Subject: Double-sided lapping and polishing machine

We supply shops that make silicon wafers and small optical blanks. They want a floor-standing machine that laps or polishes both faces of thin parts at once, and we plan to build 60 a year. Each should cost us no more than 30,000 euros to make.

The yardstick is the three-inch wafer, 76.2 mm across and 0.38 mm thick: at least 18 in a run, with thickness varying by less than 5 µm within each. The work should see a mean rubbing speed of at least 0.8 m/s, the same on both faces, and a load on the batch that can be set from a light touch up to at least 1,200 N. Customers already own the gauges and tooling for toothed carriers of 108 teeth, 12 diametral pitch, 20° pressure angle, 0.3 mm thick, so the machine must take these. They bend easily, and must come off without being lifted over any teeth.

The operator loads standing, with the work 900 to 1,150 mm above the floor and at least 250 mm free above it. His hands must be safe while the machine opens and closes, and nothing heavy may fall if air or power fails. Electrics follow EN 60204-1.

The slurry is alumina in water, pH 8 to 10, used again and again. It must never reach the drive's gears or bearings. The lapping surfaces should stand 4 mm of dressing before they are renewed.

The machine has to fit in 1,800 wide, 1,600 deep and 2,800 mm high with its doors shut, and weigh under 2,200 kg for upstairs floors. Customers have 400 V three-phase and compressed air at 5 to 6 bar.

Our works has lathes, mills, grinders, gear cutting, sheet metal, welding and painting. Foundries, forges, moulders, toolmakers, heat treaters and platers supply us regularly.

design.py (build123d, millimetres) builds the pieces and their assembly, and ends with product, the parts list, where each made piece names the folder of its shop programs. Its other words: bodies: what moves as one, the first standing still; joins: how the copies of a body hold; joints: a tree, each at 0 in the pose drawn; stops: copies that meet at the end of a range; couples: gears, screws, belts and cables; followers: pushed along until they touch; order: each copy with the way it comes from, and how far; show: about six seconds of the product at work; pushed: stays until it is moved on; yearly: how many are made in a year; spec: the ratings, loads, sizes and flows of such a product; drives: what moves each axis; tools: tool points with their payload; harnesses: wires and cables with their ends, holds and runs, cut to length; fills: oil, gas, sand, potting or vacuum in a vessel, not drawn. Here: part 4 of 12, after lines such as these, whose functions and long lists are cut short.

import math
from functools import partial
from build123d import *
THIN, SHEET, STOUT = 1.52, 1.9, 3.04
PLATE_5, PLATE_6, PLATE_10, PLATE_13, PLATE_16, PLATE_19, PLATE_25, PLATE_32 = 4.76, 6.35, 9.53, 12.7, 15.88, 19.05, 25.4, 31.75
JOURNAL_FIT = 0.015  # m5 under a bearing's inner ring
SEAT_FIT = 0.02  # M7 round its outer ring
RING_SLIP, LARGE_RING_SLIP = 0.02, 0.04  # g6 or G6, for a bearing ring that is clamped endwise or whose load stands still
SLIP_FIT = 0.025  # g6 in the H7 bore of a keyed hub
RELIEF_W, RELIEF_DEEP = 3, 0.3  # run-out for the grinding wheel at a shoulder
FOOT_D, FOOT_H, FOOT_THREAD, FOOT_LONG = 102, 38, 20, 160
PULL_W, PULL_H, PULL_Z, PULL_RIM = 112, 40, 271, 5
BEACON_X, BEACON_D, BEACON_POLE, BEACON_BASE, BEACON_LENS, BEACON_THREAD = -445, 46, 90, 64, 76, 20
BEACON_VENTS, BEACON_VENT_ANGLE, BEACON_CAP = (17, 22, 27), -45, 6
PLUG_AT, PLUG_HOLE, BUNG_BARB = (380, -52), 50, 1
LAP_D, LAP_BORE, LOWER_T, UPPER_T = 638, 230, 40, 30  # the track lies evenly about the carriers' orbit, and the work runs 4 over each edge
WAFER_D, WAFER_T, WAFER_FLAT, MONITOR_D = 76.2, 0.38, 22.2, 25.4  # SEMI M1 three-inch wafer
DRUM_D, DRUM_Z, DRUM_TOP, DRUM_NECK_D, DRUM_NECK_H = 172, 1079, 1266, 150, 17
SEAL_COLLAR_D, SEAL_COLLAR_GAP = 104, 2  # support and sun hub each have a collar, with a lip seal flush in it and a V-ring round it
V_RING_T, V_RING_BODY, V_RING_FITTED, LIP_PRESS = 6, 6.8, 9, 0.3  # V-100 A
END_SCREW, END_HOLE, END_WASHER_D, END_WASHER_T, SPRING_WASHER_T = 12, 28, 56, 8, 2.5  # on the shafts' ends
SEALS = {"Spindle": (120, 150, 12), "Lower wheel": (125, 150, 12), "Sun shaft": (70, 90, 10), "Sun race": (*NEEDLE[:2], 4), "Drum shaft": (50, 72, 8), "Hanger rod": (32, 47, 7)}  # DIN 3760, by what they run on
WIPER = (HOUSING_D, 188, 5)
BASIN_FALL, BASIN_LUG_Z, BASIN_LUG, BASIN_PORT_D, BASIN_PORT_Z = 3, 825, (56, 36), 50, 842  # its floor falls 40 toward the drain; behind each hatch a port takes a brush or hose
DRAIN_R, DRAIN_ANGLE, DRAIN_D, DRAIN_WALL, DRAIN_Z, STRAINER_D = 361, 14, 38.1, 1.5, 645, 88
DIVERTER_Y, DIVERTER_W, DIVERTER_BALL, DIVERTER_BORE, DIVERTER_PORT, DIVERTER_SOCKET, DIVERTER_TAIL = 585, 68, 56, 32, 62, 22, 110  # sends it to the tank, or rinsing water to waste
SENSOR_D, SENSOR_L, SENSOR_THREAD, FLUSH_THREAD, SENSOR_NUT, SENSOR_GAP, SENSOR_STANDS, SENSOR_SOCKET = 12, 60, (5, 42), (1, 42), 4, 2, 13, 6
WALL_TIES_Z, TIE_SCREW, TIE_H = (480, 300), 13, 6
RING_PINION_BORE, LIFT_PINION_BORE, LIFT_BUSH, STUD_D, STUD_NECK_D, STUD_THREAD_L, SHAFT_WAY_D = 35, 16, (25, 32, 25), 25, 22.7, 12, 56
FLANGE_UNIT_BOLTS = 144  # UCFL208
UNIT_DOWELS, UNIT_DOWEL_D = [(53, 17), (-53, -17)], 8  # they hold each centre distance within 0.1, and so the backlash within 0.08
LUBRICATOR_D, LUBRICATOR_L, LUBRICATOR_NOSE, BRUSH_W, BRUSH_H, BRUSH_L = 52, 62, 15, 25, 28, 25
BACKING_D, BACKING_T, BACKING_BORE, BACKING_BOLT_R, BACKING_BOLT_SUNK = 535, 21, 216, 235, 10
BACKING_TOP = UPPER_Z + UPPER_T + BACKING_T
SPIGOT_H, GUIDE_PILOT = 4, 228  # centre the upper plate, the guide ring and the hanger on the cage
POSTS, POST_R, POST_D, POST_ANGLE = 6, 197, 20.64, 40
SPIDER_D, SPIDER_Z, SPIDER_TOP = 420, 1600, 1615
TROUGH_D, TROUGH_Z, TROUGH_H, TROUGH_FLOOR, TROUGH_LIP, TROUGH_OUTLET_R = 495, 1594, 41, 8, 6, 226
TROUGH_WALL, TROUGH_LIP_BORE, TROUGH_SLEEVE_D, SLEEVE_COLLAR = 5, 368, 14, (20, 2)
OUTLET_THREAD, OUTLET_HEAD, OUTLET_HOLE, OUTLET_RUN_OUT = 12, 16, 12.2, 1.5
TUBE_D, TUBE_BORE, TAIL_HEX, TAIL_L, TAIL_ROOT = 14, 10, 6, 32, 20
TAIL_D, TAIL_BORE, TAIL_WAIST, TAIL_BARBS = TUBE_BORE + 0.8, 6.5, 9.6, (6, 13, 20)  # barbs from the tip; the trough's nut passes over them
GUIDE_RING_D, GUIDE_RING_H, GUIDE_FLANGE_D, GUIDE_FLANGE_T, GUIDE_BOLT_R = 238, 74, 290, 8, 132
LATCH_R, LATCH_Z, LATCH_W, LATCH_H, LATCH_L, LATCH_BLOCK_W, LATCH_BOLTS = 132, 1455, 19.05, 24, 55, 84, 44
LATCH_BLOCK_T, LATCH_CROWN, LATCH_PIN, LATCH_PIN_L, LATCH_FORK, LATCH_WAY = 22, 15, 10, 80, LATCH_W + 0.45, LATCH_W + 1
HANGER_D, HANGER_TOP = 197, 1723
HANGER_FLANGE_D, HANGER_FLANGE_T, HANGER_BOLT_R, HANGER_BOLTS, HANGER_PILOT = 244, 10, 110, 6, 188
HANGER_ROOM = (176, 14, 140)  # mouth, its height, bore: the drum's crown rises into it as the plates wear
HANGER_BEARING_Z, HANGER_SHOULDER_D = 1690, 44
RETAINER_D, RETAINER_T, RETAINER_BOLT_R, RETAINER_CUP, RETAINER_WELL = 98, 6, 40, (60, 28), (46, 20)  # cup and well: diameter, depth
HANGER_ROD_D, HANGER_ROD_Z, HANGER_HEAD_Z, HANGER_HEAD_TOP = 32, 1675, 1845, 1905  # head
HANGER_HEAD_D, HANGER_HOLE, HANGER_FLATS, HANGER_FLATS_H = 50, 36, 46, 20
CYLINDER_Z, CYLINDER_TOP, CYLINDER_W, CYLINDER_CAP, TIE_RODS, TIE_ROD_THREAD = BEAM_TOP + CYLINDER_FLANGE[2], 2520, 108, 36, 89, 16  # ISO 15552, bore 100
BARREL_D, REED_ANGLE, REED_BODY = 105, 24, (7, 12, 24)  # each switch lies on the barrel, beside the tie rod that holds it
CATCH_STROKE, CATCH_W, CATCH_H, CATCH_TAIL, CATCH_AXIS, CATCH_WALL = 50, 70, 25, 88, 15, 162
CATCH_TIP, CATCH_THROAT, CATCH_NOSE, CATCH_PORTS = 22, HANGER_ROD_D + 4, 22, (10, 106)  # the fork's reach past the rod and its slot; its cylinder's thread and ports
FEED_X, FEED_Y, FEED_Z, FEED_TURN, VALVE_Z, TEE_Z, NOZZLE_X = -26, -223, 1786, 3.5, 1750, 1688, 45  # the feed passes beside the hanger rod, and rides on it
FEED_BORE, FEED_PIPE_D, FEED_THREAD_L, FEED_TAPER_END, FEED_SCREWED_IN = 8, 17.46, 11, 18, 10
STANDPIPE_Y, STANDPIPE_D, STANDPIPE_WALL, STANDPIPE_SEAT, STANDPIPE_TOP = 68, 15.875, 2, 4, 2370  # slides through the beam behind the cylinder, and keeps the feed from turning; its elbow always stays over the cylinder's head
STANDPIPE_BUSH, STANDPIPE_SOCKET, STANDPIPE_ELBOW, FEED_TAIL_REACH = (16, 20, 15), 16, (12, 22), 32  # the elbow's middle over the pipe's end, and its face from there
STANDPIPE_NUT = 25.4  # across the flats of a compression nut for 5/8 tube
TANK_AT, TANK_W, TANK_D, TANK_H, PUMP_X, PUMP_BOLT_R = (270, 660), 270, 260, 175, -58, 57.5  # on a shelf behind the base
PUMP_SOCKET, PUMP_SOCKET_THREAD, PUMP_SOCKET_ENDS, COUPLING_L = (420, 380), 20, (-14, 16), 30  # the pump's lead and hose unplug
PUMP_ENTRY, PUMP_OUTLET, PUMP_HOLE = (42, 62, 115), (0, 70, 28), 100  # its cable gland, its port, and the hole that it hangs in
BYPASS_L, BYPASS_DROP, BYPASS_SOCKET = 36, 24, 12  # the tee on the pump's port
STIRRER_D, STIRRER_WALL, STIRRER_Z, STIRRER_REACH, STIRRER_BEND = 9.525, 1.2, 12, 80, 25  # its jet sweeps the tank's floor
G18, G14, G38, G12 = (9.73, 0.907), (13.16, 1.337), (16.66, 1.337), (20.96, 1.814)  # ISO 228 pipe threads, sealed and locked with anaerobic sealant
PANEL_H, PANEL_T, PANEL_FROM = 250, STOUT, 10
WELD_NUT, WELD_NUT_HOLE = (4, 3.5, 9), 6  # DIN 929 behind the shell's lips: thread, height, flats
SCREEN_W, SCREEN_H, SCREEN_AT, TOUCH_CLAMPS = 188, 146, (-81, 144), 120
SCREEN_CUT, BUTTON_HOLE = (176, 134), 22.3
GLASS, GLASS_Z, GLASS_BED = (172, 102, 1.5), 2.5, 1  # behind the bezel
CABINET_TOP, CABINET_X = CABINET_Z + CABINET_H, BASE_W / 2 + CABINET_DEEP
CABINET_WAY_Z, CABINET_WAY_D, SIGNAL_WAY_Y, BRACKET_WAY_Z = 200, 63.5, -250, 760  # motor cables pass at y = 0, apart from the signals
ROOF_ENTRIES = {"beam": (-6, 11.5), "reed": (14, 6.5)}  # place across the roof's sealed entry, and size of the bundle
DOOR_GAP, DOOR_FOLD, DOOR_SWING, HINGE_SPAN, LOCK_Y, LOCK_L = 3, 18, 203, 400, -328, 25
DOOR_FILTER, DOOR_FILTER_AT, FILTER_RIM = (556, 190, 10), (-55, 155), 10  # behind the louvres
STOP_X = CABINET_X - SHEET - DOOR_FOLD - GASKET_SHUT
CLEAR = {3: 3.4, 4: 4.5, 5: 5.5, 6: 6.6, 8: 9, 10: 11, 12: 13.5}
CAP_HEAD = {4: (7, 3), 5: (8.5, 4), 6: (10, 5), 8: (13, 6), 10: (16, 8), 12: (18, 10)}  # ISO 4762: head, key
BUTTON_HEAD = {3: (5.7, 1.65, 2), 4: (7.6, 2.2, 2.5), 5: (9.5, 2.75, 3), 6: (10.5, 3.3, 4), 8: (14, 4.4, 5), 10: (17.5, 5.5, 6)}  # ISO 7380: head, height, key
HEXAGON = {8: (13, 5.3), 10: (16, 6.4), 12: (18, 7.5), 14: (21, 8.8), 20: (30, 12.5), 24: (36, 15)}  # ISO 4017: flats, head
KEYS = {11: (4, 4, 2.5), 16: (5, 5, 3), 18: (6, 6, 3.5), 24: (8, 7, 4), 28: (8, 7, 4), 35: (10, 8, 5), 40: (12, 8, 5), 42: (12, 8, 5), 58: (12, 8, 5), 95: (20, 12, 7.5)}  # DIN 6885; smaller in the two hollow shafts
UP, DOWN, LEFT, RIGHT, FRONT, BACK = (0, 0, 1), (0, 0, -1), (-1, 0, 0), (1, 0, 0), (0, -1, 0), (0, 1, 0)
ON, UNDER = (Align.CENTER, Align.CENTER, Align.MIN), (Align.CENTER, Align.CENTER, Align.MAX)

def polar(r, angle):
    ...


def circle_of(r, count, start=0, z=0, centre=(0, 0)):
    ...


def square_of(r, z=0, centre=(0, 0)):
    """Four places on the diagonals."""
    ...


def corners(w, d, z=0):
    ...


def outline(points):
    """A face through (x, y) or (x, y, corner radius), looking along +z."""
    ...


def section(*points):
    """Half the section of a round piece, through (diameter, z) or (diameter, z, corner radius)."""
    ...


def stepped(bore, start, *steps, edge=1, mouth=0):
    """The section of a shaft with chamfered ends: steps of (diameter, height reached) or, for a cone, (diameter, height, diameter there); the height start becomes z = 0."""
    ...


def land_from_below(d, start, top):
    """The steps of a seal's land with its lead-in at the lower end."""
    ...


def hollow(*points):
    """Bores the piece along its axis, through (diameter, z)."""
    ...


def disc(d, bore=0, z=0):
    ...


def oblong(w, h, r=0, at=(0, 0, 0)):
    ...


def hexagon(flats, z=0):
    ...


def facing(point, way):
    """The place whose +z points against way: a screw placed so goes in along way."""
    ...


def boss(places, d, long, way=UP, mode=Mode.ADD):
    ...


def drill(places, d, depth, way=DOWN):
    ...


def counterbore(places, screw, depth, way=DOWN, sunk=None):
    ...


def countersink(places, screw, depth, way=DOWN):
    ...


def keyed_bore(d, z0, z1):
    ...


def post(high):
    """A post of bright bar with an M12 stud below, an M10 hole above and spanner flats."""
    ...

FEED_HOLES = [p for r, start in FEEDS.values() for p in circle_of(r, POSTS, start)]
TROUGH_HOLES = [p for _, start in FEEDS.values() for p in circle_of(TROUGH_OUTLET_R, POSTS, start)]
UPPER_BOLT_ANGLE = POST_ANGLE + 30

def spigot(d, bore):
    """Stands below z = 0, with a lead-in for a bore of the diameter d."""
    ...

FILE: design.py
def make_backing_plate():
    """Nickel-plated steel: it grows with heat as the iron plate does, and so leaves that flat."""
    with BuildPart() as part:
        revolve(stepped(BACKING_BORE, 0, (BACKING_D, BACKING_T)), Axis.Z)
        spigot(LAP_BORE, BACKING_BORE)
        drill([(0, 0, BACKING_T)], GUIDE_PILOT, SPIGOT_H + 1)
        drill(FEED_HOLES, G18[0], BACKING_T, UP)
        drill(circle_of(POST_R, POSTS, POST_ANGLE), 12, BACKING_T, UP)
        drill(square_of(GUIDE_BOLT_R), 8, BACKING_T, UP)
        counterbore(circle_of(BACKING_BOLT_R, POSTS, UPPER_BOLT_ANGLE, BACKING_T), 10, BACKING_T, sunk=BACKING_BOLT_SUNK)
    return part.part


def make_cage_post():
    with BuildPart() as part:
        post(SPIDER_Z - BACKING_TOP)
    return part.part


def make_cage_top():
    thick = SPIDER_TOP - SPIDER_Z
    with BuildPart() as part:
        revolve(stepped(HANGER_PILOT, 0, (SPIDER_D, thick), mouth=0.5), Axis.Z)
        drill(circle_of(POST_R, POSTS, POST_ANGLE), CLEAR[10], thick, UP)
        drill(circle_of(HANGER_BOLT_R, HANGER_BOLTS), 10, thick, UP)
    return part.part


def make_slurry_trough():
    shelf, bore = SPIDER_TOP - TROUGH_Z, SPIDER_D + 0.5
    with BuildPart() as part:
        revolve(section((bore, 0), (TROUGH_D - 20, 0), (TROUGH_D, 16, 12), (TROUGH_D, TROUGH_H, 2), (TROUGH_D - 2 * TROUGH_WALL, TROUGH_H), (TROUGH_D - 2 * TROUGH_WALL, 20), (TROUGH_D - 26, TROUGH_FLOOR), (bore + 2 * TROUGH_WALL, TROUGH_FLOOR),
                        (bore + 2 * TROUGH_WALL, TROUGH_H), (bore, TROUGH_H), (bore, shelf + TROUGH_LIP), (TROUGH_LIP_BORE, shelf + TROUGH_LIP), (TROUGH_LIP_BORE, shelf), (bore, shelf)), Axis.Z)
        with Locations(*[(x, y, TROUGH_FLOOR) for x, y, _ in TROUGH_HOLES]):
            Cylinder(OUTLET_HOLE / 2, TROUGH_FLOOR, align=UNDER, mode=Mode.SUBTRACT)
            Cone(0, OUTLET_HEAD / 2, OUTLET_HEAD / 2, align=UNDER, mode=Mode.SUBTRACT)
        drill(circle_of(POST_R, POSTS, POST_ANGLE, shelf), TROUGH_SLEEVE_D + 0.5, TROUGH_LIP, UP)
    return part.part


def make_trough_sleeve():
    """Takes the cage screw's load past the plastic, which its collar holds down"""
    with BuildPart() as part:
        revolve(stepped(10.5, 0, (TROUGH_SLEEVE_D, TROUGH_LIP), (SLEEVE_COLLAR[0], TROUGH_LIP + SLEEVE_COLLAR[1]), edge=0.3), Axis.Z)
    return part.part


def barbs(tip, way):
    """The outside of a hose tail as (diameter, z), from its tip up or down."""
    waists = [p for z in TAIL_BARBS for p in ((TAIL_D, z), (TAIL_WAIST, z), (TAIL_WAIST, z + RELIEF_W), (TAIL_D, z + RELIEF_W))]
    return [(d, tip + way * z) for d, z in ((TUBE_BORE - 1, 0), (TAIL_D, 4), *waists, (TAIL_D, TAIL_L))]


def make_trough_tail():
    """A nut draws its countersunk head tight into the trough's floor, so that the trough runs dry."""
    neck, end = TROUGH_FLOOR - (OUTLET_HEAD - OUTLET_THREAD) / 2, -TAIL_HEX - TAIL_L
    with BuildPart() as part:
        revolve(section((TAIL_BORE, end), *barbs(end, 1), (OUTLET_THREAD, 0.6 - TAIL_HEX), (OUTLET_THREAD, neck),
                        (OUTLET_HEAD - 1, TROUGH_FLOOR - 0.5), (OUTLET_HEAD - 1, TROUGH_FLOOR), (TAIL_BORE, TROUGH_FLOOR)), Axis.Z)
    return part.part


def make_guide_ring():
    """Centres the plate on the drum as it comes down, and carries the latches."""
    bore, top = DRUM_D + 4, GUIDE_RING_H
    with BuildPart() as part:
        revolve(section((BACKING_BORE, 0), (GUIDE_FLANGE_D, 0), (GUIDE_FLANGE_D, GUIDE_FLANGE_T), (GUIDE_RING_D, GUIDE_FLANGE_T), (GUIDE_RING_D, top - 2), (GUIDE_RING_D - 4, top), (bore, top), (bore, 40),
                        (BACKING_BORE, 20)), Axis.Z)
        spigot(GUIDE_PILOT, BACKING_BORE)
        extrude(oblong(GUIDE_FLANGE_D, LATCH_WAY, at=(0, 0, LATCH_Z - LATCH_H / 2 - BACKING_TOP)), top, mode=Mode.SUBTRACT)
        drill(square_of(GUIDE_BOLT_R), CLEAR[8], GUIDE_FLANGE_T, UP)
        countersink(corners(2 * LATCH_R, LATCH_BOLTS), 8, GUIDE_FLANGE_T, UP)
    return part.part


def make_latch_bracket():
    pivot, t = LATCH_Z - BACKING_TOP - GUIDE_FLANGE_T, LATCH_BLOCK_T / 2
    with BuildPart() as part:
        extrude(Plane.XZ * outline([(-t, 0), (t, 0), (t, pivot + LATCH_CROWN, 8), (-t, pivot + LATCH_CROWN, 8)]), LATCH_BLOCK_W / 2, both=True)
        extrude(oblong(30, LATCH_FORK, at=(0, 0, pivot - LATCH_H / 2)), 40, mode=Mode.SUBTRACT)
        drill([(0, -LATCH_BLOCK_W / 2, pivot)], LATCH_PIN - SEAT_FIT, LATCH_BLOCK_W, BACK)
        drill([(0, s * LATCH_BOLTS / 2) for s in (-1, 1)], 8, 16, UP)
    return part.part


def make_latch():
    """A key that drops into a slot of the drum; it is flipped back by hand to free the plate."""
    h = LATCH_H / 2
    with BuildPart() as part:
        extrude(Plane.XZ * outline([(h, -h, h), (h, h, h), (-LATCH_L, h, 4), (-LATCH_L, -h, 8)]), LATCH_W / 2, both=True)
        drill([(0, -LATCH_W / 2)], LATCH_PIN + 0.1, LATCH_W, BACK)
    return part.part


def make_hanger_housing():
    """The cage turns and tilts on its spherical bearing, under a lip seal."""
    low, top, seat = HANGER_BEARING_Z - SPIDER_TOP, HANGER_TOP - SPIDER_TOP, SPHERICAL_OD + RING_SLIP
    (mouth, mouth_h, room), (_, seal, seal_w), high = HANGER_ROOM, SEALS["Hanger rod"], low + SPHERICAL_B
    with BuildPart() as part:
        revolve(section((0, 0), (HANGER_FLANGE_D, 0), (HANGER_FLANGE_D, HANGER_FLANGE_T), (HANGER_D, HANGER_FLANGE_T), (HANGER_D, top - 2), (HANGER_D - 4, top), (0, top)), Axis.Z)
        spigot(HANGER_PILOT, mouth)
        hollow((mouth, 0), (mouth, mouth_h), (room, mouth_h + (mouth - room) / 2), (room, low, 3), (SPHERICAL_OD + 2, low), (seat, low + 1), (seat, high),
               (HANGER_SHOULDER_D, high), (HANGER_SHOULDER_D, top - seal_w), (seal, top - seal_w), (seal, top - 1), (seal + 1, top))
        drill(circle_of(HANGER_BOLT_R, HANGER_BOLTS), CLEAR[10], HANGER_FLANGE_T, UP)
        drill(square_of(RETAINER_BOLT_R, low), 6, 14, UP)
    return part.part


def make_bearing_retainer():
    """Clamps the bearing's outer ring, and keeps its grease off the work"""
    (cup, low), (well, deep) = RETAINER_CUP, RETAINER_WELL
    with BuildPart() as part:
        revolve(Pos(0, 0, -low) * stepped(0, -low, (cup, -RETAINER_T), (RETAINER_D, 0)), Axis.Z)
        hollow((well, -deep), (well, 0))
        drill([(0, 0)], 8, low)  # for the grease nipple
        drill(square_of(RETAINER_BOLT_R), CLEAR[6], RETAINER_T)
    return part.part

def make_hanger_rod():
    top = HANGER_HEAD_TOP - HANGER_ROD_Z
    with BuildPart() as part:
        revolve(stepped(0, HANGER_ROD_Z, (STUD_D, HANGER_BEARING_Z - 2), (STUD_NECK_D, HANGER_BEARING_Z + 1), (STUD_D + JOURNAL_FIT, HANGER_BEARING_Z + SPHERICAL_B),
                        *land_from_below(HANGER_ROD_D, HANGER_BEARING_Z + SPHERICAL_B, HANGER_HEAD_Z), (HANGER_HEAD_D, HANGER_HEAD_TOP)), Axis.Z)
        drill([(0, 0, top)], 20, HANGER_HOLE)
        with Locations((0, 0, top)), GridLocations(0, HANGER_FLATS + 4, 1, 2):
            Box(HANGER_HEAD_D, 4, 2 * HANGER_FLATS_H, mode=Mode.SUBTRACT)
    return part.part


# ---------------------------------------------------------------- standard parts


def socket(flats, top, deep):
    extrude(hexagon(flats, top), -deep, mode=Mode.SUBTRACT)


def make_screw(standard, d, long):
    with BuildPart() as part:
        boss([(0, 0)], d, long, DOWN)
        if standard == "ISO4762":
            boss([(0, 0)], CAP_HEAD[d][0], d)
            socket(CAP_HEAD[d][1], d, 0.55 * d)
        elif standard == "ISO7380":
            head, high, flats = BUTTON_HEAD[d]
            revolve(section((0, 0), (head, 0), (head, 0.2 * high), (0.8 * head, 0.75 * high, high), (0.5 * head, high), (0, high)), Axis.Z)
            socket(flats, high, 0.65 * high)
        elif standard == "ISO10642":
            revolve(section((0, 0), (2.24 * d, 0), (0, -1.12 * d)), Axis.Z)
            socket(d / 2 + 1, 0, 0.4 * d)
        elif standard == "ISO4017":
            extrude(hexagon(HEXAGON[d][0]), HEXAGON[d][1])
        else:
            socket(d / 2, 0, d / 2)
    return part.part


def make_nut(d, high, flats=None):
    with BuildPart() as part:
        extrude(hexagon(flats or HEXAGON[d][0]), high)
        drill([(0, 0)], d, high, UP)
    return part.part


def make_ring(bore, d, high):
    """A washer, a plain bush, or without a bore a dowel."""
    with BuildPart() as part:
        extrude(disc(d, bore), high)
    return part.part


def make_lock_nut(d, outside, face, high, slot):
    with BuildPart() as part:
        revolve(section((d, 0), (face, 0), (outside, 3), (outside, high), (d, high)), Axis.Z)
        with PolarLocations(outside / 2, 4):
            Box(0.8 * slot, slot, high, align=ON, mode=Mode.SUBTRACT)
    return part.part


def make_circlip(groove, thick, back, lugs, side):
    """Sprung into its groove, the gap toward +x; side is 1 on a shaft and -1 in a bore."""
    r, gap = groove / 2, 0.06 * groove
    eyes = [polar(r + side * (lugs - 2.6), s * math.degrees((gap / 2 + 3) / (r + side * lugs))) for s in (-1, 1)]
    with BuildPart() as part:
        with BuildSketch():
            with Locations((-0.15 * side * back, 0)):
                edge = Circle(r + 0.85 * side * back, mode=Mode.PRIVATE)  # off centre: the ring thins toward its lugs
            floor = Circle(r, mode=Mode.PRIVATE)
            add(edge if side > 0 else floor)
            add(floor if side > 0 else edge, mode=Mode.SUBTRACT)
            with Locations(*eyes):
                Circle(2.6)
                Circle(1.25, mode=Mode.SUBTRACT)
            with Locations((r, 0)):
                Rectangle(r, gap, mode=Mode.SUBTRACT)
        extrude(amount=thick)
    return part.part


def make_spring_washer():
    """DIN 127 for M12, pressed flat."""
    with BuildPart() as part:
        extrude(disc(21.1, 12.2), SPRING_WASHER_T)
        extrude(oblong(10, 0.8, at=(8, 0)), SPRING_WASHER_T, mode=Mode.SUBTRACT)
    return part.part


def make_grease_nipple():
    """DIN 71412 A."""
    with BuildPart() as part:
        revolve(section((0, -5.5), (6.8, -5.5), (8, -4.9), (8, 0), (6, 3), (4.9, 4.4), (4.9, 5.8), (6.5, 6.8), (6.5, 7.9), (3.2, 10.5), (0, 10.5)), Axis.Z)
        extrude(hexagon(9), 3)
        drill([(0, 0, -5.5)], 2.5, 8.5, UP)
    return part.part


def make_lubricator():
    """A gas cell presses the grease out through its nose, which points down from z = 0."""
    d = LUBRICATOR_D
    with BuildPart() as part:
        revolve(section((0, -LUBRICATOR_NOSE), (G14[0], -LUBRICATOR_NOSE), (G14[0], 0), (20, 0), (20, 6), (d, 16, 4), (d, LUBRICATOR_L, 4), (0, LUBRICATOR_L)), Axis.Z)
        extrude(hexagon(21), 6)
        drill([(0, 0, -LUBRICATOR_NOSE)], 6, LUBRICATOR_NOSE, UP)
    return part.part


def make_grease_brush(reach):
    with BuildPart() as part:
        boss([(0, 0)], 20, reach - BRUSH_L, LEFT)
        extrude(Plane.YZ.offset(BRUSH_L - reach) * oblong(BRUSH_W, BRUSH_H, 3), 1 - BRUSH_L)
        drill([(0, 0)], G14[0], 12, LEFT)
        drill([(0, 0)], 6, reach, LEFT)
    return part.part


def make_sensor(nose, end):
    """The sensing face on z = 0, looking up; threaded from nose to end below it; an M12 plug at the back."""
    with BuildPart() as part:
        revolve(Pos(0, 0, -SENSOR_L) * stepped(0, -SENSOR_L, (SENSOR_D, 10 - SENSOR_L), (10.6, -end), (SENSOR_D, -nose), (10.6, 0), edge=0.4), Axis.Z)
        drill([(0, 0, -SENSOR_L)], 9.6, SENSOR_SOCKET, UP)
        boss(square_of(2.5, SENSOR_SOCKET - SENSOR_L), 1, 5, DOWN)
    return part.part


def make_tie_mount():
    """The bundle runs along x over the saddle, and the tie through the tunnel under it."""
    with BuildPart() as part:
        extrude(oblong(10, TIE_SCREW + 11, 2, (0, TIE_SCREW / 2)), 2)
        extrude(oblong(10, 11, 2), TIE_H)
        extrude(oblong(5.2, 11, at=(0, 0, 2)), 2.2, mode=Mode.SUBTRACT)
        drill([(0, TIE_SCREW)], CLEAR[4], 2, UP)
    return part.part


def make_way_bush():
    """Snaps into a hole in the cabinet's sheet, and covers its edge."""
    d = CABINET_WAY_D
    with BuildPart() as part:
        revolve(section((d - 4, -SHEET - 5), (d - 1, -SHEET - 5), (d + 1, -SHEET), (d, -SHEET), (d, 0), (d + 5, 0), (d + 5, 2), (d - 4, 2, 1.5)), Axis.Z)
    return part.part


def make_roof_entry():
    """A rubber membrane that snaps into the roof; each cable pierces it by itself, but a bundle's cables share a hole here"""
    d = CABINET_WAY_D
    with BuildPart() as part:
        revolve(section((0, -SHEET - 5), (d - 1, -SHEET - 5), (d + 2, -SHEET), (d, -SHEET), (d, 0), (d + 7, 0), (d + 7, 3, 1.5), (0, 3)), Axis.Z)
        for y, bundle in ROOF_ENTRIES.values():
            drill([(0, y, 3)], bundle, SHEET + 8)
    return part.part


def make_filter_frame():
    """Its rim sticks to the door on z = 0; the mat is tucked in behind its lip."""
    w, h, thick = DOOR_FILTER
    with BuildPart() as part:
        extrude(oblong(w + FILTER_RIM, h + FILTER_RIM, 3), thick + 1.5)
        extrude(oblong(w, h), thick, mode=Mode.SUBTRACT)
        with GridLocations(w / 4, 1, 4, 1):
            Box(w / 4 - FILTER_RIM, h - FILTER_RIM, 2 * thick, align=ON, mode=Mode.SUBTRACT)
    return part.part


def make_filter_mat():
    with BuildPart() as part:
        Box(*DOOR_FILTER, align=ON)
    return part.part


def make_strainer():
    """A basket of wire cloth on a pierced shell; its rim lies on z = 0."""
    d = STRAINER_D
    with BuildPart() as part:
        revolve(section((0, -70), (d - 16, -70), (d, -8), (d, 0), (d + 10, 0), (d + 10, 1), (d - 2, 1), (d - 2, -8), (d - 18, -69), (0, -69)), Axis.Z)
        drill([*circle_of(10, 4, z=-69), *circle_of(25, 10, z=-69)], 10, 1)
    return part.part


def make_weld_nut():
    with BuildPart() as part:
        add(make_nut(*WELD_NUT))
        extrude(disc(WELD_NUT_HOLE - 0.1, WELD_NUT[0]), -0.6)  # pilot
    return part.part


def make_hose_clamp(d):
    """A worm-drive band round a hose of that diameter."""
    r = d / 2
    with BuildPart() as part:
        extrude(disc(d + 1.4, d), 4.5, both=True)
        extrude(oblong(16, 10, 2, (0, r + 5.2)), 6, both=True)
        extrude(Plane((8, r + 5.6, 0), UP, RIGHT) * hexagon(7), 6)
    return part.part


def make_port_plug():
    """Its head lies on z = 0, its bead behind the basin's wall; it is pulled by its tab."""
    d, behind = BASIN_PORT_D + 0.6, -SHEET - 1
    with BuildPart() as part:
        revolve(section((0, -8), (d - 2, -8), (d + 3, behind), (d, behind), (d, 0), (d + 10, 0), (d + 10, 3, 1.5), (0, 3)), Axis.Z)
        extrude(oblong(24, 5, 2), 15)
    return part.part


def make_key(wide, high, long):
    with BuildPart() as part:
        extrude(Plane.YZ * oblong(wide, long, wide / 2), high)
    return part.part


def raceway(bore, outside, wide, play=0):
    """The inner ring's lands and the groove in which the balls run, as (diameter, z) from below."""
    land, ball = bore + 0.32 * (outside - bore) + play, 0.25 * (outside - bore)
    return [(land, wide / 2 - 0.4 * ball), (land - 0.6 * ball, wide / 2, ball / 2), (land, wide / 2 + 0.4 * ball)]


def make_bearing_inner(bore, outside, wide):
    groove = raceway(bore, outside, wide)
    with BuildPart() as part:
        revolve(section((bore, 0), (groove[0][0], 0), *groove, (groove[0][0], wide), (bore, wide)), Axis.Z)
    return part.part


def make_bearing_outer(bore, outside, wide):
    """The outer ring with its seals and its set of balls."""
    balls, race = raceway(bore, outside, wide, 0.1), outside - 0.3 * (outside - bore)
    with BuildPart() as part:
        revolve(section((balls[0][0], 0.5), (race, 0.5), (race, 0), (outside, 0), (outside, wide), (race, wide), (race, wide - 0.5), (balls[0][0], wide - 0.5), *balls[::-1]), Axis.Z)
    return part.part


def make_taper_cup(outside):
    with BuildPart() as part:
        revolve(section((outside - 19, 0), (outside, 0), (outside, 24), (outside - 4.6, 24)), Axis.Z)
    return part.part


def make_taper_cone(bore, outside, wide):
    """The inner ring with its set of rollers."""
    with BuildPart() as part:
        revolve(section((bore, 0), (bore + 13, 0), (bore + 13, 5), (outside - 17.9, 2), (outside - 5.3, 23), (bore + 26, 27), (bore + 26, wide), (bore, wide)), Axis.Z)
    return part.part


def make_shaft_seal(bore, outside, wide):
    with BuildPart() as part:
        revolve(section((outside - 4, 0), (outside, 0), (outside, wide), (bore + 2, wide), (bore, 2), (bore + 2, 1), (bore + 6, 1), (bore + 6, wide - 2), (outside - 4, wide - 2)), Axis.Z)
    return part.part


def make_v_ring():
    """Drawn as fitted: its bore of 90 is stretched round a collar, and its lip wipes the roof at z = 0."""
    bore, outside, top = SEAL_COLLAR_D, SEAL_COLLAR_D + 2 * V_RING_T, V_RING_BODY - V_RING_FITTED
    with BuildPart() as part:
        revolve(section((bore, -V_RING_FITTED), (outside, -V_RING_FITTED), (outside, top - 1.2), (bore + 4, top - 1.2), (outside + 2, -0.7), (outside + 1, LIP_PRESS), (bore, top)), Axis.Z)
    return part.part


def make_wiper():
    bore, outside, high = WIPER
    with BuildPart() as part:
        revolve(section((bore + 2, 0), (outside, 0), (outside, high), (bore + 4, high), (bore + 1, high + 2), (bore - 2 * LIP_PRESS, high + 2), (bore + 2, high - 2)), Axis.Z)
    return part.part


def make_wafer():
    with BuildPart() as part:
        extrude(disc(WAFER_D), WAFER_T)
        split(bisect_by=Plane.YZ.offset(-math.sqrt(WAFER_D**2 - WAFER_FLAT**2) / 2))
    return part.part


# ---------------------------------------------------------------- bought drives


def worm_wheel_r(box, motor):
    return box["centres"] - 0.75 * motor["shaft"] - 0.5


def make_gearbox_case(box, motor):
    """Origin in the middle of the upright hollow shaft; the worm lies toward +x, the motor toward +y."""
    middle, across, face = (box["top"] - box["foot"]) / 2, box["top"] + box["foot"], [(box["centres"], box["reach"])]
    with BuildPart() as part:
        with Locations((middle, 0)):
            Box(across, box["long"], 0.55 * box["wide"])
            with GridLocations(0.95 * across, 0, 2, 1):
                Box(0.05 * across, box["long"], box["wide"])  # feet
        Cylinder(box["circle"] / 2 - 0.7 * box["thread"], 2 * box["side"])
        with PolarLocations(box["circle"] / 2, 4, 45):
            Cylinder(1.2 * box["thread"], 2 * box["side"])
        Cylinder(box["spigot"] / 2, box["hub"] - 1)
        boss(face, 1.5 * motor["shaft"] + 16, box["reach"], FRONT)
        boss(face, motor["flange"], 1.5 * motor["bolt"], FRONT)
        drill(face, motor["spigot"], 5, FRONT)
        drill(face, 1.5 * motor["shaft"] + 0.2, box["reach"] + box["long"] / 2 - 6, FRONT)
        drill([(box["centres"] + x, box["reach"], z) for x, z, _ in square_of(motor["circle"] / 2)], motor["bolt"], 1.5 * motor["bolt"], FRONT)
        drill([(box["centres"], box["reach"] - motor["end"] - 3.9)], 1.5 * motor["shaft"] + 8.2, 6.2, FRONT)  # seat of the worm's bearing
        Cylinder(worm_wheel_r(box, motor) + 1, 0.3 * box["wide"] + 0.2, mode=Mode.SUBTRACT)
        for s in (-1, 1):
            drill(square_of(box["circle"] / 2, s * box["side"]), box["thread"], 1.7 * box["thread"], (0, 0, -s))
        Hole(0.8 * box["bore"] + 0.1)
    return part.part


def make_gearbox_output(box, motor):
    with BuildPart() as part:
        Cylinder(worm_wheel_r(box, motor), 0.3 * box["wide"])
        Cylinder(0.8 * box["bore"], box["hub"])
        keyed_bore(box["bore"], -box["hub"] / 2, box["hub"] / 2)
    return part.part


def make_gearbox_worm(box, motor):
    """Along z from the motor's flange."""
    d, middle, half, end = motor["shaft"], box["reach"], 0.3 * box["centres"], box["reach"] + box["long"] / 2 - 6.3
    with BuildPart() as part:
        revolve(Pos(0, 0, 6) * stepped(0, 6, (1.5 * d, motor["end"] + 4), (1.5 * d + 8, motor["end"] + 10), (d, middle - half), (1.5 * d, middle + half), (d, end - 12), (1.5 * d, end), edge=0.5), Axis.Z)
        keyed_bore(motor["shaft"], 6, motor["end"] + 1)
    return part.part


def terminal_box_z(motor):
    return -0.19 * motor["fins"] - motor["thick"] - 0.62 * motor["box"]


def gland_mouth(motor):
    return motor["box"] / 2 + motor["gland"], (motor["box_top"] + motor["fins"] / 2) / 2 - 4, terminal_box_z(motor)


def motor_gland(size):
    with BuildPart() as part:
        extrude(hexagon(size + 4), 0.2 * size)
        revolve(section((0, 0), (size, 0), (size, size, 0.2 * size), (0, size)), Axis.Z)
        extrude(hexagon(size + 2, 0.35 * size), 0.4 * size)
    return part.part


def make_motor_case(motor):
    """The flange's face on z = 0, the shaft toward +z, the terminal box toward +y."""
    d, thick, box, top, box_z = motor["fins"], motor["thick"], motor["box"], motor["box_top"], terminal_box_z(motor)
    front, back = -0.19 * d - thick, 0.4 * d - motor["long"]
    with BuildPart() as part:
        with BuildSketch(Plane.XY.offset(front)):
            Circle(0.44 * d)
            with PolarLocations(0.45 * d, 36):
                Rectangle(0.1 * d, 0.018 * d)
            Circle(d / 2, mode=Mode.INTERSECT)
        extrude(amount=back - front)
        boss([(0, 0, front)], 0.96 * d, 0.12 * d, DOWN)  # front shield
        boss([(0, 0)], motor["neck"], -front, DOWN)
        boss([(0, 0)], motor["flange"], thick, DOWN)
        boss([(0, 0)], motor["spigot"], motor["spigot_h"])
        drill(square_of(motor["circle"] / 2), motor["hole"], thick)
        with Locations((0, top - 1, box_z)):
            Box(box, top - 0.4 * d, box, align=(Align.CENTER, Align.MAX, Align.CENTER))  # terminal box
        with Locations((0, top - 4, box_z)):
            Box(box + 4, 8, box + 4)  # its lid
            with Locations(*[(x, 4, z) for x, z, _ in corners(box - 10, box - 10)]):
                Box(6, 2, 6, mode=Mode.SUBTRACT)  # screws, sunk
        with Locations(facing(gland_mouth(motor), LEFT) * Pos(0, 0, -motor["gland"])):
            add(motor_gland(motor["gland"]))
        Cylinder(motor["shaft"] / 2 + 0.1, 3 * motor["long"], mode=Mode.SUBTRACT)
    return part.part


def make_motor_cowl(motor):
    d, end = motor["fins"], -motor["long"]
    with BuildPart() as part:
        boss([(0, 0, end)], d, 0.4 * d)
        fillet(part.edges().group_by(Axis.Z)[0], 0.05 * d)
        drill([(0, 0, end + 3)], 0.94 * d, d, UP)
        with BuildSketch(Plane.XY.offset(end)):
            for k in (0.36, 0.3, 0.24, 0.18, 0.12):
                Circle(d * (k + 0.018))
                Circle(d * (k - 0.018), mode=Mode.SUBTRACT)
            with PolarLocations(0, 3):
                Rectangle(d, 0.04 * d, mode=Mode.SUBTRACT)  # spokes
        extrude(amount=4, mode=Mode.SUBTRACT)  # air grille
    return part.part


def make_motor_shaft(motor):
    d, end, fins = motor["shaft"], motor["end"], motor["fins"]
    wide, high, sunk = KEYS[d]
    with BuildPart() as part:
        boss([(0, 0, end)], d, end + motor["long"] - 0.1 * fins, DOWN)
        chamfer(part.edges().group_by(Axis.Z)[-1], 0.05 * d)
        with Locations((0, d / 2 + high - sunk, end / 2)):
            Box(wide, d / 2, motor["key"], align=(Align.CENTER, Align.MAX, Align.CENTER))  # key
        drill([(0, 0, end)], motor["tap"], 2 * motor["tap"])
        with Locations((0, 0, 0.2 * fins - motor["long"])):
            Cylinder(0.1 * fins, 0.16 * fins)  # fan
            with PolarLocations(0.22 * fins, 7):
                Box(0.28 * fins, 3, 0.16 * fins)
    return part.part


CYLINDER_L = CYLINDER_TOP - CYLINDER_Z
TIE_ROD_L = CYLINDER_L - 2 * (CYLINDER_CAP - TIE_ROD_THREAD)


def cylinder_cap():
    extrude(oblong(CYLINDER_W, CYLINDER_W, 8), CYLINDER_CAP)
    drill([(-CYLINDER_W / 2, 0, CYLINDER_CAP / 2)], G12[0], 14, RIGHT)
    drill([(-CYLINDER_W / 2, 0, CYLINDER_CAP / 2)], 10, 24, RIGHT)
    drill([(-32, 0, CYLINDER_CAP)], 12, CYLINDER_CAP / 2 + 6)
    drill(corners(TIE_RODS, TIE_RODS), 10, CYLINDER_CAP, UP)


def make_cylinder_head():
    with BuildPart() as part:
        cylinder_cap()
        extrude(disc(54.9), -30)
        drill([(0, 0, CYLINDER_CAP)], 25.1, CYLINDER_CAP + 30)
    return part.part


def make_cylinder_end_cap():
    with BuildPart() as part:
        cylinder_cap()
        drill(corners(TIE_RODS, TIE_RODS), 16, 6, UP)
        drill([(0, 0)], 45, 3, UP)
    return part.part


def make_cylinder_barrel():
    with BuildPart() as part:
        extrude(disc(BARREL_D, 100), CYLINDER_L - 2 * CYLINDER_CAP)
    return part.part


def make_cylinder_rod():
    """Drawn in; z = 0 is the cylinder's mounting face."""
    top = CYLINDER_L - CYLINDER_CAP
    with BuildPart() as part:
        revolve(Pos(0, 0, -91) * stepped(0, -91, (20, -51), (25, top - 82), (40, top - 40), (99.9, top)), Axis.Z)
    return part.part


def make_catch_cylinder():
    """ISO 6432; the nose's shoulder on z = 0, the rod toward -z."""
    with BuildPart() as part:
        revolve(Pos(0, 0, -18) * stepped(0, -18, (CATCH_NOSE, 0), (27, 118)), Axis.Z)
        drill([(0, 0, -18)], 8.1, 40, UP)
        drill([(0, 0, 22)], 20, CATCH_STROKE + 20, UP)
        drill([(0, 13.5, z) for z in CATCH_PORTS], G18[0], 7, FRONT)
    return part.part


def make_catch_rod():
    """Drawn out."""
    tip = CATCH_TAIL - CATCH_WALL - 16
    with BuildPart() as part:
        revolve(Pos(0, 0, tip) * stepped(0, tip, (8, 22), (19.9, 42), edge=0.5), Axis.Z)
    return part.part


def make_pump():
    """Immersion pump; its flange lies on z = 0."""
    with BuildPart() as part:
        revolve(section((0, -170), (96, -170), (96, -135), (56, -125), (56, 0), (130, 0), (130, 8), (76, 8), (76, 50), (100, 56), (100, 170, 10), (0, 170)), Axis.Z)
        boss([PUMP_OUTLET], 34, PUMP_OUTLET[1], FRONT)
        drill([PUMP_OUTLET], G12[0], 14, FRONT)
        drill([PUMP_OUTLET], 12, PUMP_OUTLET[1], FRONT)
        drill([(0, 0, -170)], 24, 206, UP)
        extrude(oblong(60, 40, 4, (0, 62, 85)), 60)  # terminal box
        boss([PUMP_ENTRY], 22, 12, LEFT)
        drill(square_of(PUMP_BOLT_R), 7, 8, UP)
    return part.part


# ---------------------------------------------------------------- bought fittings


def make_foot_base():
    with BuildPart() as part:
        revolve(section((0, 0), (FOOT_D, 0), (FOOT_D, 12, 6), (56, 25, 20), (40, FOOT_H), (FOOT_THREAD, FOOT_H), (FOOT_THREAD, 20), (0, 20)), Axis.Z)
    return part.part


def make_foot_stud():
    with BuildPart() as part:
        extrude(disc(FOOT_THREAD, z=20), FOOT_LONG - 20)
        extrude(hexagon(26, FOOT_H), 12)
    return part.part


def make_recessed_pull():
    w, h = PULL_W - 2 * PULL_RIM, PULL_H - 2 * PULL_RIM
    with BuildPart() as part:
        extrude(oblong(PULL_W, PULL_H, 5), 3)
        extrude(oblong(w, h), -20)
        extrude(oblong(30, h + 1, at=(0, 0, -THIN)), -2)  # barbs
        extrude(oblong(w - 3, h - 3, 3, (0, 0, 3)), -21.5, mode=Mode.SUBTRACT)
    return part.part


def make_beacon_base():
    with BuildPart() as part:
        revolve(section((12, -14), (20, -14), (20, 0), (40, 0), (40, 6), (20, 10), (20, BEACON_POLE), (BEACON_D, BEACON_POLE, 6), (BEACON_D, BEACON_POLE + BEACON_BASE), (0, BEACON_POLE + BEACON_BASE),
                        (0, BEACON_POLE), (12, BEACON_POLE)), Axis.Z)
        for z in BEACON_VENTS:
            extrude(Rot(0, 0, BEACON_VENT_ANGLE) * oblong(6, 12, at=(BEACON_D / 2, 0, BEACON_POLE + z)), 2.5, mode=Mode.SUBTRACT)
    return part.part


def make_beacon_lens():
    with BuildPart() as part:
        revolve(section((0, 0), (BEACON_D - 2, 0), (BEACON_D - 2, BEACON_LENS, 4), (0, BEACON_LENS)), Axis.Z)
        extrude(disc(BEACON_D, BEACON_D - 4, BEACON_LENS - BEACON_CAP), -1, mode=Mode.SUBTRACT)  # the cap's seam
    return part.part


def make_bung(hole, head, high, bore=0):
    """A rubber plug or, with a bore, a push-in grommet for thick plate."""
    with BuildPart() as part:
        revolve(section((bore, -PLATE_16), (hole - 1, -PLATE_16), (hole + BUNG_BARB, -PLATE_16 / 2), (hole, -PLATE_16 / 2), (hole, 0), (head, 0), (head, high, high / 2), (bore, high)), Axis.Z)
    return part.part


def make_flow_control():
    """Banjo throttle; z = 0 on the port's face, the hose leaves toward +x."""
    with BuildPart() as part:
        revolve(Pos(0, 0, -10) * stepped(0, -10, (G12[0], 0), (24, 26), (14, 32), (6, 38), (12, 45), edge=0.8), Axis.Z)
        boss([(0, 0, 13)], 17, 28, RIGHT)
        drill([(0, 0, -10)], 8, 27, UP)
        drill([(0, 0, 13)], 6.5, 28, RIGHT)
    return part.part


def make_lock_valve():
    """Brass 2/2 valve on a nipple; x = 0 on the port's face."""
    with BuildPart() as part:
        boss([(10, 0)], G12[0], 46, LEFT)
        extrude(Plane.YZ.offset(-36) * hexagon(24), -40)
        drill([(10, 0)], 9, 86, LEFT)
        drill([(-76, 0)], G14[0], 11, RIGHT)
    return part.part


def make_lock_valve_coil():
    with BuildPart() as part:
        extrude(oblong(37, 30, 5), 31)
        extrude(hexagon(12, 31), 3)
    return part.part


def make_elbow(thread, reach, drop, d, bore, stud=9):
    """z = 0 on the port's face, the thread below it; the outlet points to +x."""
    with BuildPart() as part:
        boss([(0, 0)], thread, stud, DOWN)
        revolve(section((0, 0), (d + 1, 0), (d + 1, reach + d / 2 + 1, d / 4), (0, reach + d / 2 + 1)), Axis.Z)
        boss([(0, 0, reach)], d - 1, drop, RIGHT)
        drill([(0, 0, -stud)], bore, reach + stud + bore / 2, UP)
        drill([(0, 0, reach)], bore - 0.5, drop, RIGHT)
    return part.part


def make_standpipe_elbow():
    """A compression socket below, a thread toward +y."""
    over, face = STANDPIPE_ELBOW
    mouth = -over - STANDPIPE_SOCKET
    with BuildPart() as part:
        revolve(section((0, mouth), (20, mouth), (20, 11, 4), (0, 11)), Axis.Z)
        extrude(hexagon(STANDPIPE_NUT, mouth), 12)
        boss([(0, 0)], 18, face, BACK)
        hollow((STANDPIPE_D, mouth), (STANDPIPE_D, -over), (FEED_BORE + 2, -over), (FEED_BORE + 2, FEED_BORE / 2 + 1))
        drill([(0, face)], FEED_BORE, face, FRONT)
        drill([(0, face)], G14[0], 11, FRONT)
    return part.part


def make_feed_elbow():
    """Male below, female toward +x."""
    with BuildPart() as part:
        add(make_elbow(G14[0], 14, 20, 19, 8))
        drill([(20, 0, 14)], G14[0], 11, LEFT)
    return part.part


def make_feed_valve():
    """Ball valve along z, its stem toward -y."""
    with BuildPart() as part:
        extrude(hexagon(22, -22), 44)
        Cylinder(14, 22)
        boss([(0, 0)], 14, 20, FRONT)
        Sphere(8.05, mode=Mode.SUBTRACT)
        drill([(0, 0)], 6.1, 20, FRONT)
        Hole(4)
        for s in (-1, 1):
            drill([(0, 0, 22 * s)], G14[0], 10, (0, 0, -s))
    return part.part


def make_feed_valve_lever():
    """Ball, stem and lever, drawn shut."""
    with BuildPart() as part:
        Sphere(8)
        boss([(0, 0)], 6, 27, FRONT)
        drill([(-8, 0)], 8, 16, RIGHT)
        extrude(Plane.XZ.offset(21) * oblong(50, 12, 5, (17, 0)), 3)
        extrude(Plane.XZ.offset(19.5) * oblong(62, 17, 7, (61, 0)), 6)
    return part.part


def make_feed_tee():
    top = VALVE_Z - 22 - TEE_Z
    with BuildPart() as part:
        boss([(-26, 0)], 22, 52, RIGHT)
        boss([(0, 0)], 20, top)
        extrude(hexagon(27, top - 18), 14)
        boss([(0, 0, top)], G14[0], 9)
        drill([(0, 0)], 7.5, top + 9, UP)
        drill([(-26, 0)], 8, 52, RIGHT)
        for s in (-1, 1):
            drill([(26 * s, 0)], G14[0], 10, (-s, 0, 0))
    return part.part


def make_diverter():
    """Three-way ball valve: a compression socket toward -y, a spout below, and a tail for the waste hose toward +y."""
    with BuildPart() as part:
        extrude(Plane.YZ * oblong(DIVERTER_W, DIVERTER_W, 12), DIVERTER_W / 2, both=True)
        boss([(0, 0)], DRAIN_D + 8, DIVERTER_PORT, FRONT)
        extrude(Plane.XZ.offset(DIVERTER_PORT) * hexagon(55), -18)
        boss([(0, 0)], DRAIN_D, DIVERTER_PORT, DOWN)
        boss([(0, 0)], DRAIN_D, DIVERTER_TAIL, BACK)
        boss([(0, DIVERTER_TAIL - y) for y in TAIL_BARBS], DRAIN_D + 1.5, RELIEF_W, FRONT)
        boss([(0, 0)], 26, DIVERTER_W / 2 + 8, LEFT)
        Sphere(DIVERTER_BALL / 2 + 0.05, mode=Mode.SUBTRACT)
        drill([(0, DIVERTER_TAIL)], DIVERTER_BORE, DIVERTER_TAIL + DIVERTER_PORT, FRONT)
        drill([(0, 0)], DIVERTER_BORE, DIVERTER_PORT)
        drill([(0, -DIVERTER_PORT)], DRAIN_D, DIVERTER_SOCKET, BACK)
        drill([(0, 0)], 12.1, DIVERTER_W, LEFT)
    return part.part


def make_diverter_lever():
    """Ball with a T bore, stem and lever: up for the tank, as drawn, and along the tail for waste."""
    out = DIVERTER_W / 2 + 9
    with BuildPart() as part:
        Sphere(DIVERTER_BALL / 2)
        boss([(0, 0)], 12, out + 8, LEFT)
        Cylinder(DIVERTER_BORE / 2, DIVERTER_BALL, mode=Mode.SUBTRACT)
        drill([(0, 0)], DIVERTER_BORE - 1, DIVERTER_BALL, FRONT)
        extrude(Plane.YZ.offset(-out) * oblong(22, 140, 10, (0, 58)), -5)
    return part.part


def make_pump_coupling():
    """The socket of a quick coupling, screwed in on z = 0; its thumb latch frees the insert."""
    with BuildPart() as part:
        revolve(Pos(0, 0, -9) * stepped(8, -9, (G12[0], 0), (26, COUPLING_L)), Axis.Z)
        extrude(hexagon(27), 8)
        extrude(oblong(8, 16, 2, (-14, 0, COUPLING_L - 8)), 5)
        drill([(0, 0, COUPLING_L)], 8, COUPLING_L)
        drill([(0, 0, COUPLING_L)], 16, 9)
    return part.part


def make_pump_socket():
    """Screwed into the wall on z = 0."""
    back, mouth = PUMP_SOCKET_ENDS
    with BuildPart() as part:
        revolve(Pos(0, 0, back) * stepped(0, back, (PUMP_SOCKET_THREAD, 0), (16, mouth), edge=0.6), Axis.Z)
        extrude(hexagon(24), 5)
        drill(square_of(2.9, mouth), 1.6, 8)
    return part.part


def make_bypass_tee():
    """Male toward -y from the origin, female toward +y, and a compression joint below."""
    branch = [(0, BYPASS_L / 2, -BYPASS_DROP)]
    with BuildPart() as part:
        boss([(0, 0)], G12[0], 11, FRONT)
        boss([(0, 0)], 26, BYPASS_L, BACK)
        boss(branch, 14, BYPASS_DROP)
        extrude(Pos(branch[0]) * hexagon(17), 9)
        drill([(0, BYPASS_L)], 12, BYPASS_L + 11, FRONT)
        drill([(0, BYPASS_L)], G12[0], 11, FRONT)
        drill(branch, 7, BYPASS_DROP, UP)
        drill(branch, STIRRER_D, BYPASS_SOCKET, UP)
    return part.part


def make_plate_tail():
    with BuildPart() as part:
        boss([(0, 0)], G18[0], 7, DOWN)
        extrude(hexagon(14), TAIL_HEX)
        revolve(section((0, TAIL_HEX), (0, TAIL_HEX + TAIL_L), *barbs(TAIL_HEX + TAIL_L, -1)), Axis.Z)
        drill([(0, 0, -7)], TAIL_BORE, 7 + TAIL_HEX + TAIL_L, UP)
    return part.part


def make_slurry_tube(radius):
    """From its tail on the backing plate up to the trough."""
    out, high = TROUGH_OUTLET_R - radius, TROUGH_Z - BACKING_TOP - 2 * TAIL_HEX
    with BuildPart() as part:
        with BuildLine(Plane.XZ) as path:
            FilletPolyline((0, 0), (0, TAIL_L + 18), (out, high - TAIL_L - 18), (out, high), radius=45)
        sweep(disc(TUBE_D, TUBE_BORE), path.line)
    return part.part


# ---------------------------------------------------------------- bought controls; z = 0 is the panel's face


def make_touch_panel():
    with BuildPart() as part:
        extrude(oblong(SCREEN_W, SCREEN_H, 4), 5)
        extrude(oblong(*SCREEN_CUT), -36)
        extrude(oblong(168, 98, at=(0, 0, 3)), 2, mode=Mode.SUBTRACT)
        extrude(oblong(GLASS[0] + 3, GLASS[1] + 3, at=(0, 0, GLASS_Z - GLASS_BED)), GLASS_BED + GLASS[2], mode=Mode.SUBTRACT)
        with Locations(*corners(TOUCH_CLAMPS, SCREEN_CUT[1], -PANEL_T - 17)):
            Box(8, 6, 4, mode=Mode.SUBTRACT)  # the clamps hook in here
    return part.part


def make_touch_glass():
    with BuildPart() as part:
        Box(*GLASS, align=ON)
    return part.part


def make_touch_gasket():
    with BuildPart() as part:
        Box(*GLASS[:2], GLASS_BED, align=ON)
        Box(GLASS[0] - 8, GLASS[1] - 8, GLASS_BED, align=ON, mode=Mode.SUBTRACT)
    return part.part


def make_hinge_pin_half():
    with BuildPart() as part:
        revolve(section((0, -30), (12, -30, 5), (12, 0), (7, 0), (7, 22), (0, 22)), Axis.Z)
        extrude(oblong(16, 2.7, at=(8, 5.15, -24)), 23)
    return part.part


def make_hinge_eye_half():
    with BuildPart() as part:
        revolve(section((7.1, 0), (12, 0), (12, 30, 5), (0, 30), (0, 23), (7.1, 23)), Axis.Z)
        extrude(oblong(16, 2.7, at=(-8, 5.15, 1)), 23)
    return part.part


def make_lock_body():
    with BuildPart() as part:
        extrude(disc(16), -LOCK_L)
        Box(13.5, 20, 2 * LOCK_L, mode=Mode.INTERSECT)
        extrude(disc(20), 2)
        drill([(0, 0, 2)], 11.1, LOCK_L + 2)
    return part.part


def make_lock_cam():
    grip = CABINET_X - STOP_X + SHEET
    with BuildPart() as part:
        extrude(disc(11, z=2), -grip - 2)
        extrude(disc(13, z=2), 1)
        extrude(oblong(40, 13, 5, (-13, 0, -grip)), -2)
        extrude(oblong(1.5, 6.5, at=(0, 0, 3)), -12, mode=Mode.SUBTRACT)
    return part.part


def make_touch_clamp():
    with BuildPart() as part:
        extrude(oblong(16, 8, at=(0, 4, -10)), -10)
        extrude(oblong(8, 3, at=(0, -1.5, -15)), -4)
        boss([(0, 4)], 4, 26, DOWN)  # its screw bears on the panel
    return part.part


# ---------------------------------------------------------------- units to their data sheets

# Flanged bearing unit UCFL208
UCFL_A = 175  # length of the flange
UCFL_W = 100  # width of the flange
UCFL_E = FLANGE_UNIT_BOLTS  # bolt spacing
UCFL_HOLE = 16  # bolt hole
UCFL_G = 15  # flange thickness
UCFL_HUB = 36  # height of the housing
UCFL_I = 21  # height of the bearing's middle
UCFL_BORE = 40  # shaft diameter
UCFL_SEAT = 80  # ball seat of the insert
UCFL_B = 49.2  # inner ring's length
UCFL_SHORT = 19  # inner ring from the middle to its short end
UCFL_BO = 21  # insert's outer ring width
UCFL_RIM = 51.8  # inner ring's outside
UCFL_GRUB = 8  # two grub screws, 120 degrees apart
UCFL_KEY = 4  # hexagon key for them
UCFL_END = 8  # grub screws from the long end


def make_ucfl_housing():
    with BuildPart() as housing:
        with BuildSketch():
            Circle(UCFL_W / 2)
            with Locations((-UCFL_E / 2, 0), (UCFL_E / 2, 0)):
                Circle((UCFL_A - UCFL_E) / 2)
            make_hull()
        extrude(amount=UCFL_G)
        fillet(housing.edges().group_by(Axis.Z)[-1], 1.5)
        with Locations((0, 0, UCFL_G)):
            Cone(UCFL_W / 2 - 2, 0.46 * UCFL_W, UCFL_HUB - UCFL_G, align=ON)
        with Locations(Pos(0, 0, (UCFL_G + UCFL_HUB) / 2 + 1) * Rot(0, 0, -50) * Rot(0, 90, 0)):  # the grease nipple
            Cylinder(3.5, UCFL_W / 2 + 4, align=ON)
            Cylinder(2.2, UCFL_W / 2 + 8, align=ON)
        with Locations((0, 0, UCFL_I)):
            Sphere(UCFL_SEAT / 2 + 0.05, mode=Mode.SUBTRACT)  # the insert swivels in this seat
        with Locations((0, 0, UCFL_I / 2)):
            Box(UCFL_SEAT + 0.1, UCFL_BO + 0.6, UCFL_I, mode=Mode.SUBTRACT)  # the insert goes in here, turned on edge
        Cylinder(0.43 * UCFL_W, 0.7 * UCFL_G, mode=Mode.SUBTRACT)  # the back is hollow
        with Locations((-UCFL_E / 2, 0), (UCFL_E / 2, 0)):
            Cylinder(UCFL_HOLE / 2, 3 * UCFL_G, mode=Mode.SUBTRACT)
        drill(UNIT_DOWELS, UNIT_DOWEL_D + SLIP_FIT, UCFL_G, UP)  # its two dowel seats, reamed in a jig that centres on the insert
    return housing.part


def make_ucfl_outer_ring():
    with BuildPart() as ring:
        Sphere(UCFL_SEAT / 2)
        Cylinder(UCFL_SEAT, UCFL_BO, mode=Mode.INTERSECT)
        Cylinder(UCFL_RIM / 2 + 0.05, UCFL_BO, mode=Mode.SUBTRACT)
        with Locations((0, 0, -UCFL_BO / 2), (0, 0, UCFL_BO / 2)):
            Cylinder(0.2 * UCFL_RIM + 0.3 * UCFL_SEAT, 2.4, mode=Mode.SUBTRACT)  # the seals lie a little deep
    return Pos(0, 0, UCFL_I) * ring.part

def make_ucfl_inner_ring():
    with BuildPart() as ring:
        Cylinder(UCFL_RIM / 2, UCFL_B, align=ON)
        chamfer(ring.edges().filter_by(GeomType.CIRCLE), 0.6)
        Cylinder(UCFL_BORE / 2, 3 * UCFL_B, mode=Mode.SUBTRACT)
        for turn in (-100, 20):
            side = Pos(0, 0, UCFL_B - UCFL_END) * Rot(0, 0, turn) * Pos(UCFL_RIM / 2, 0, 0) * Rot(0, 90, 0)
            with Locations(side):
                Cylinder(UCFL_GRUB / 2, 1.6, mode=Mode.SUBTRACT)  # a grub screw, just under the surface
            with BuildSketch(Plane(side)):
                RegularPolygon(UCFL_KEY / math.sqrt(3), 6)
            extrude(amount=-3, mode=Mode.SUBTRACT)
    return Pos(0, 0, UCFL_I - UCFL_SHORT) * ring.part


# Spherical roller bearing 22205
SPHERICAL_BORE = 25  # bore
SPHERICAL_OD = 52  # outside diameter
SPHERICAL_B = 18  # width
SPHERICAL_R = 1  # corner radius, smallest
SPHERICAL_ROLLER = 6.5  # roller diameter
SPHERICAL_N = 14  # rollers a row


def spherical_helper():  # the outer race's radius
    return math.hypot((SPHERICAL_BORE + SPHERICAL_OD) / 4 + SPHERICAL_ROLLER / 2, 0.44 * SPHERICAL_B)


def make_spherical_outer_ring():
    with BuildPart() as ring:
        Cylinder(SPHERICAL_OD / 2, SPHERICAL_B, align=ON)
        chamfer(ring.edges(), SPHERICAL_R)
        with Locations((0, 0, SPHERICAL_B / 2)):
            Sphere(min(spherical_helper() + 0.1, SPHERICAL_OD / 2 - 0.06 * (SPHERICAL_OD - SPHERICAL_BORE)), mode=Mode.SUBTRACT)
            Torus(SPHERICAL_OD / 2, 0.04 * SPHERICAL_B, mode=Mode.SUBTRACT)  # grease groove
    return ring.part
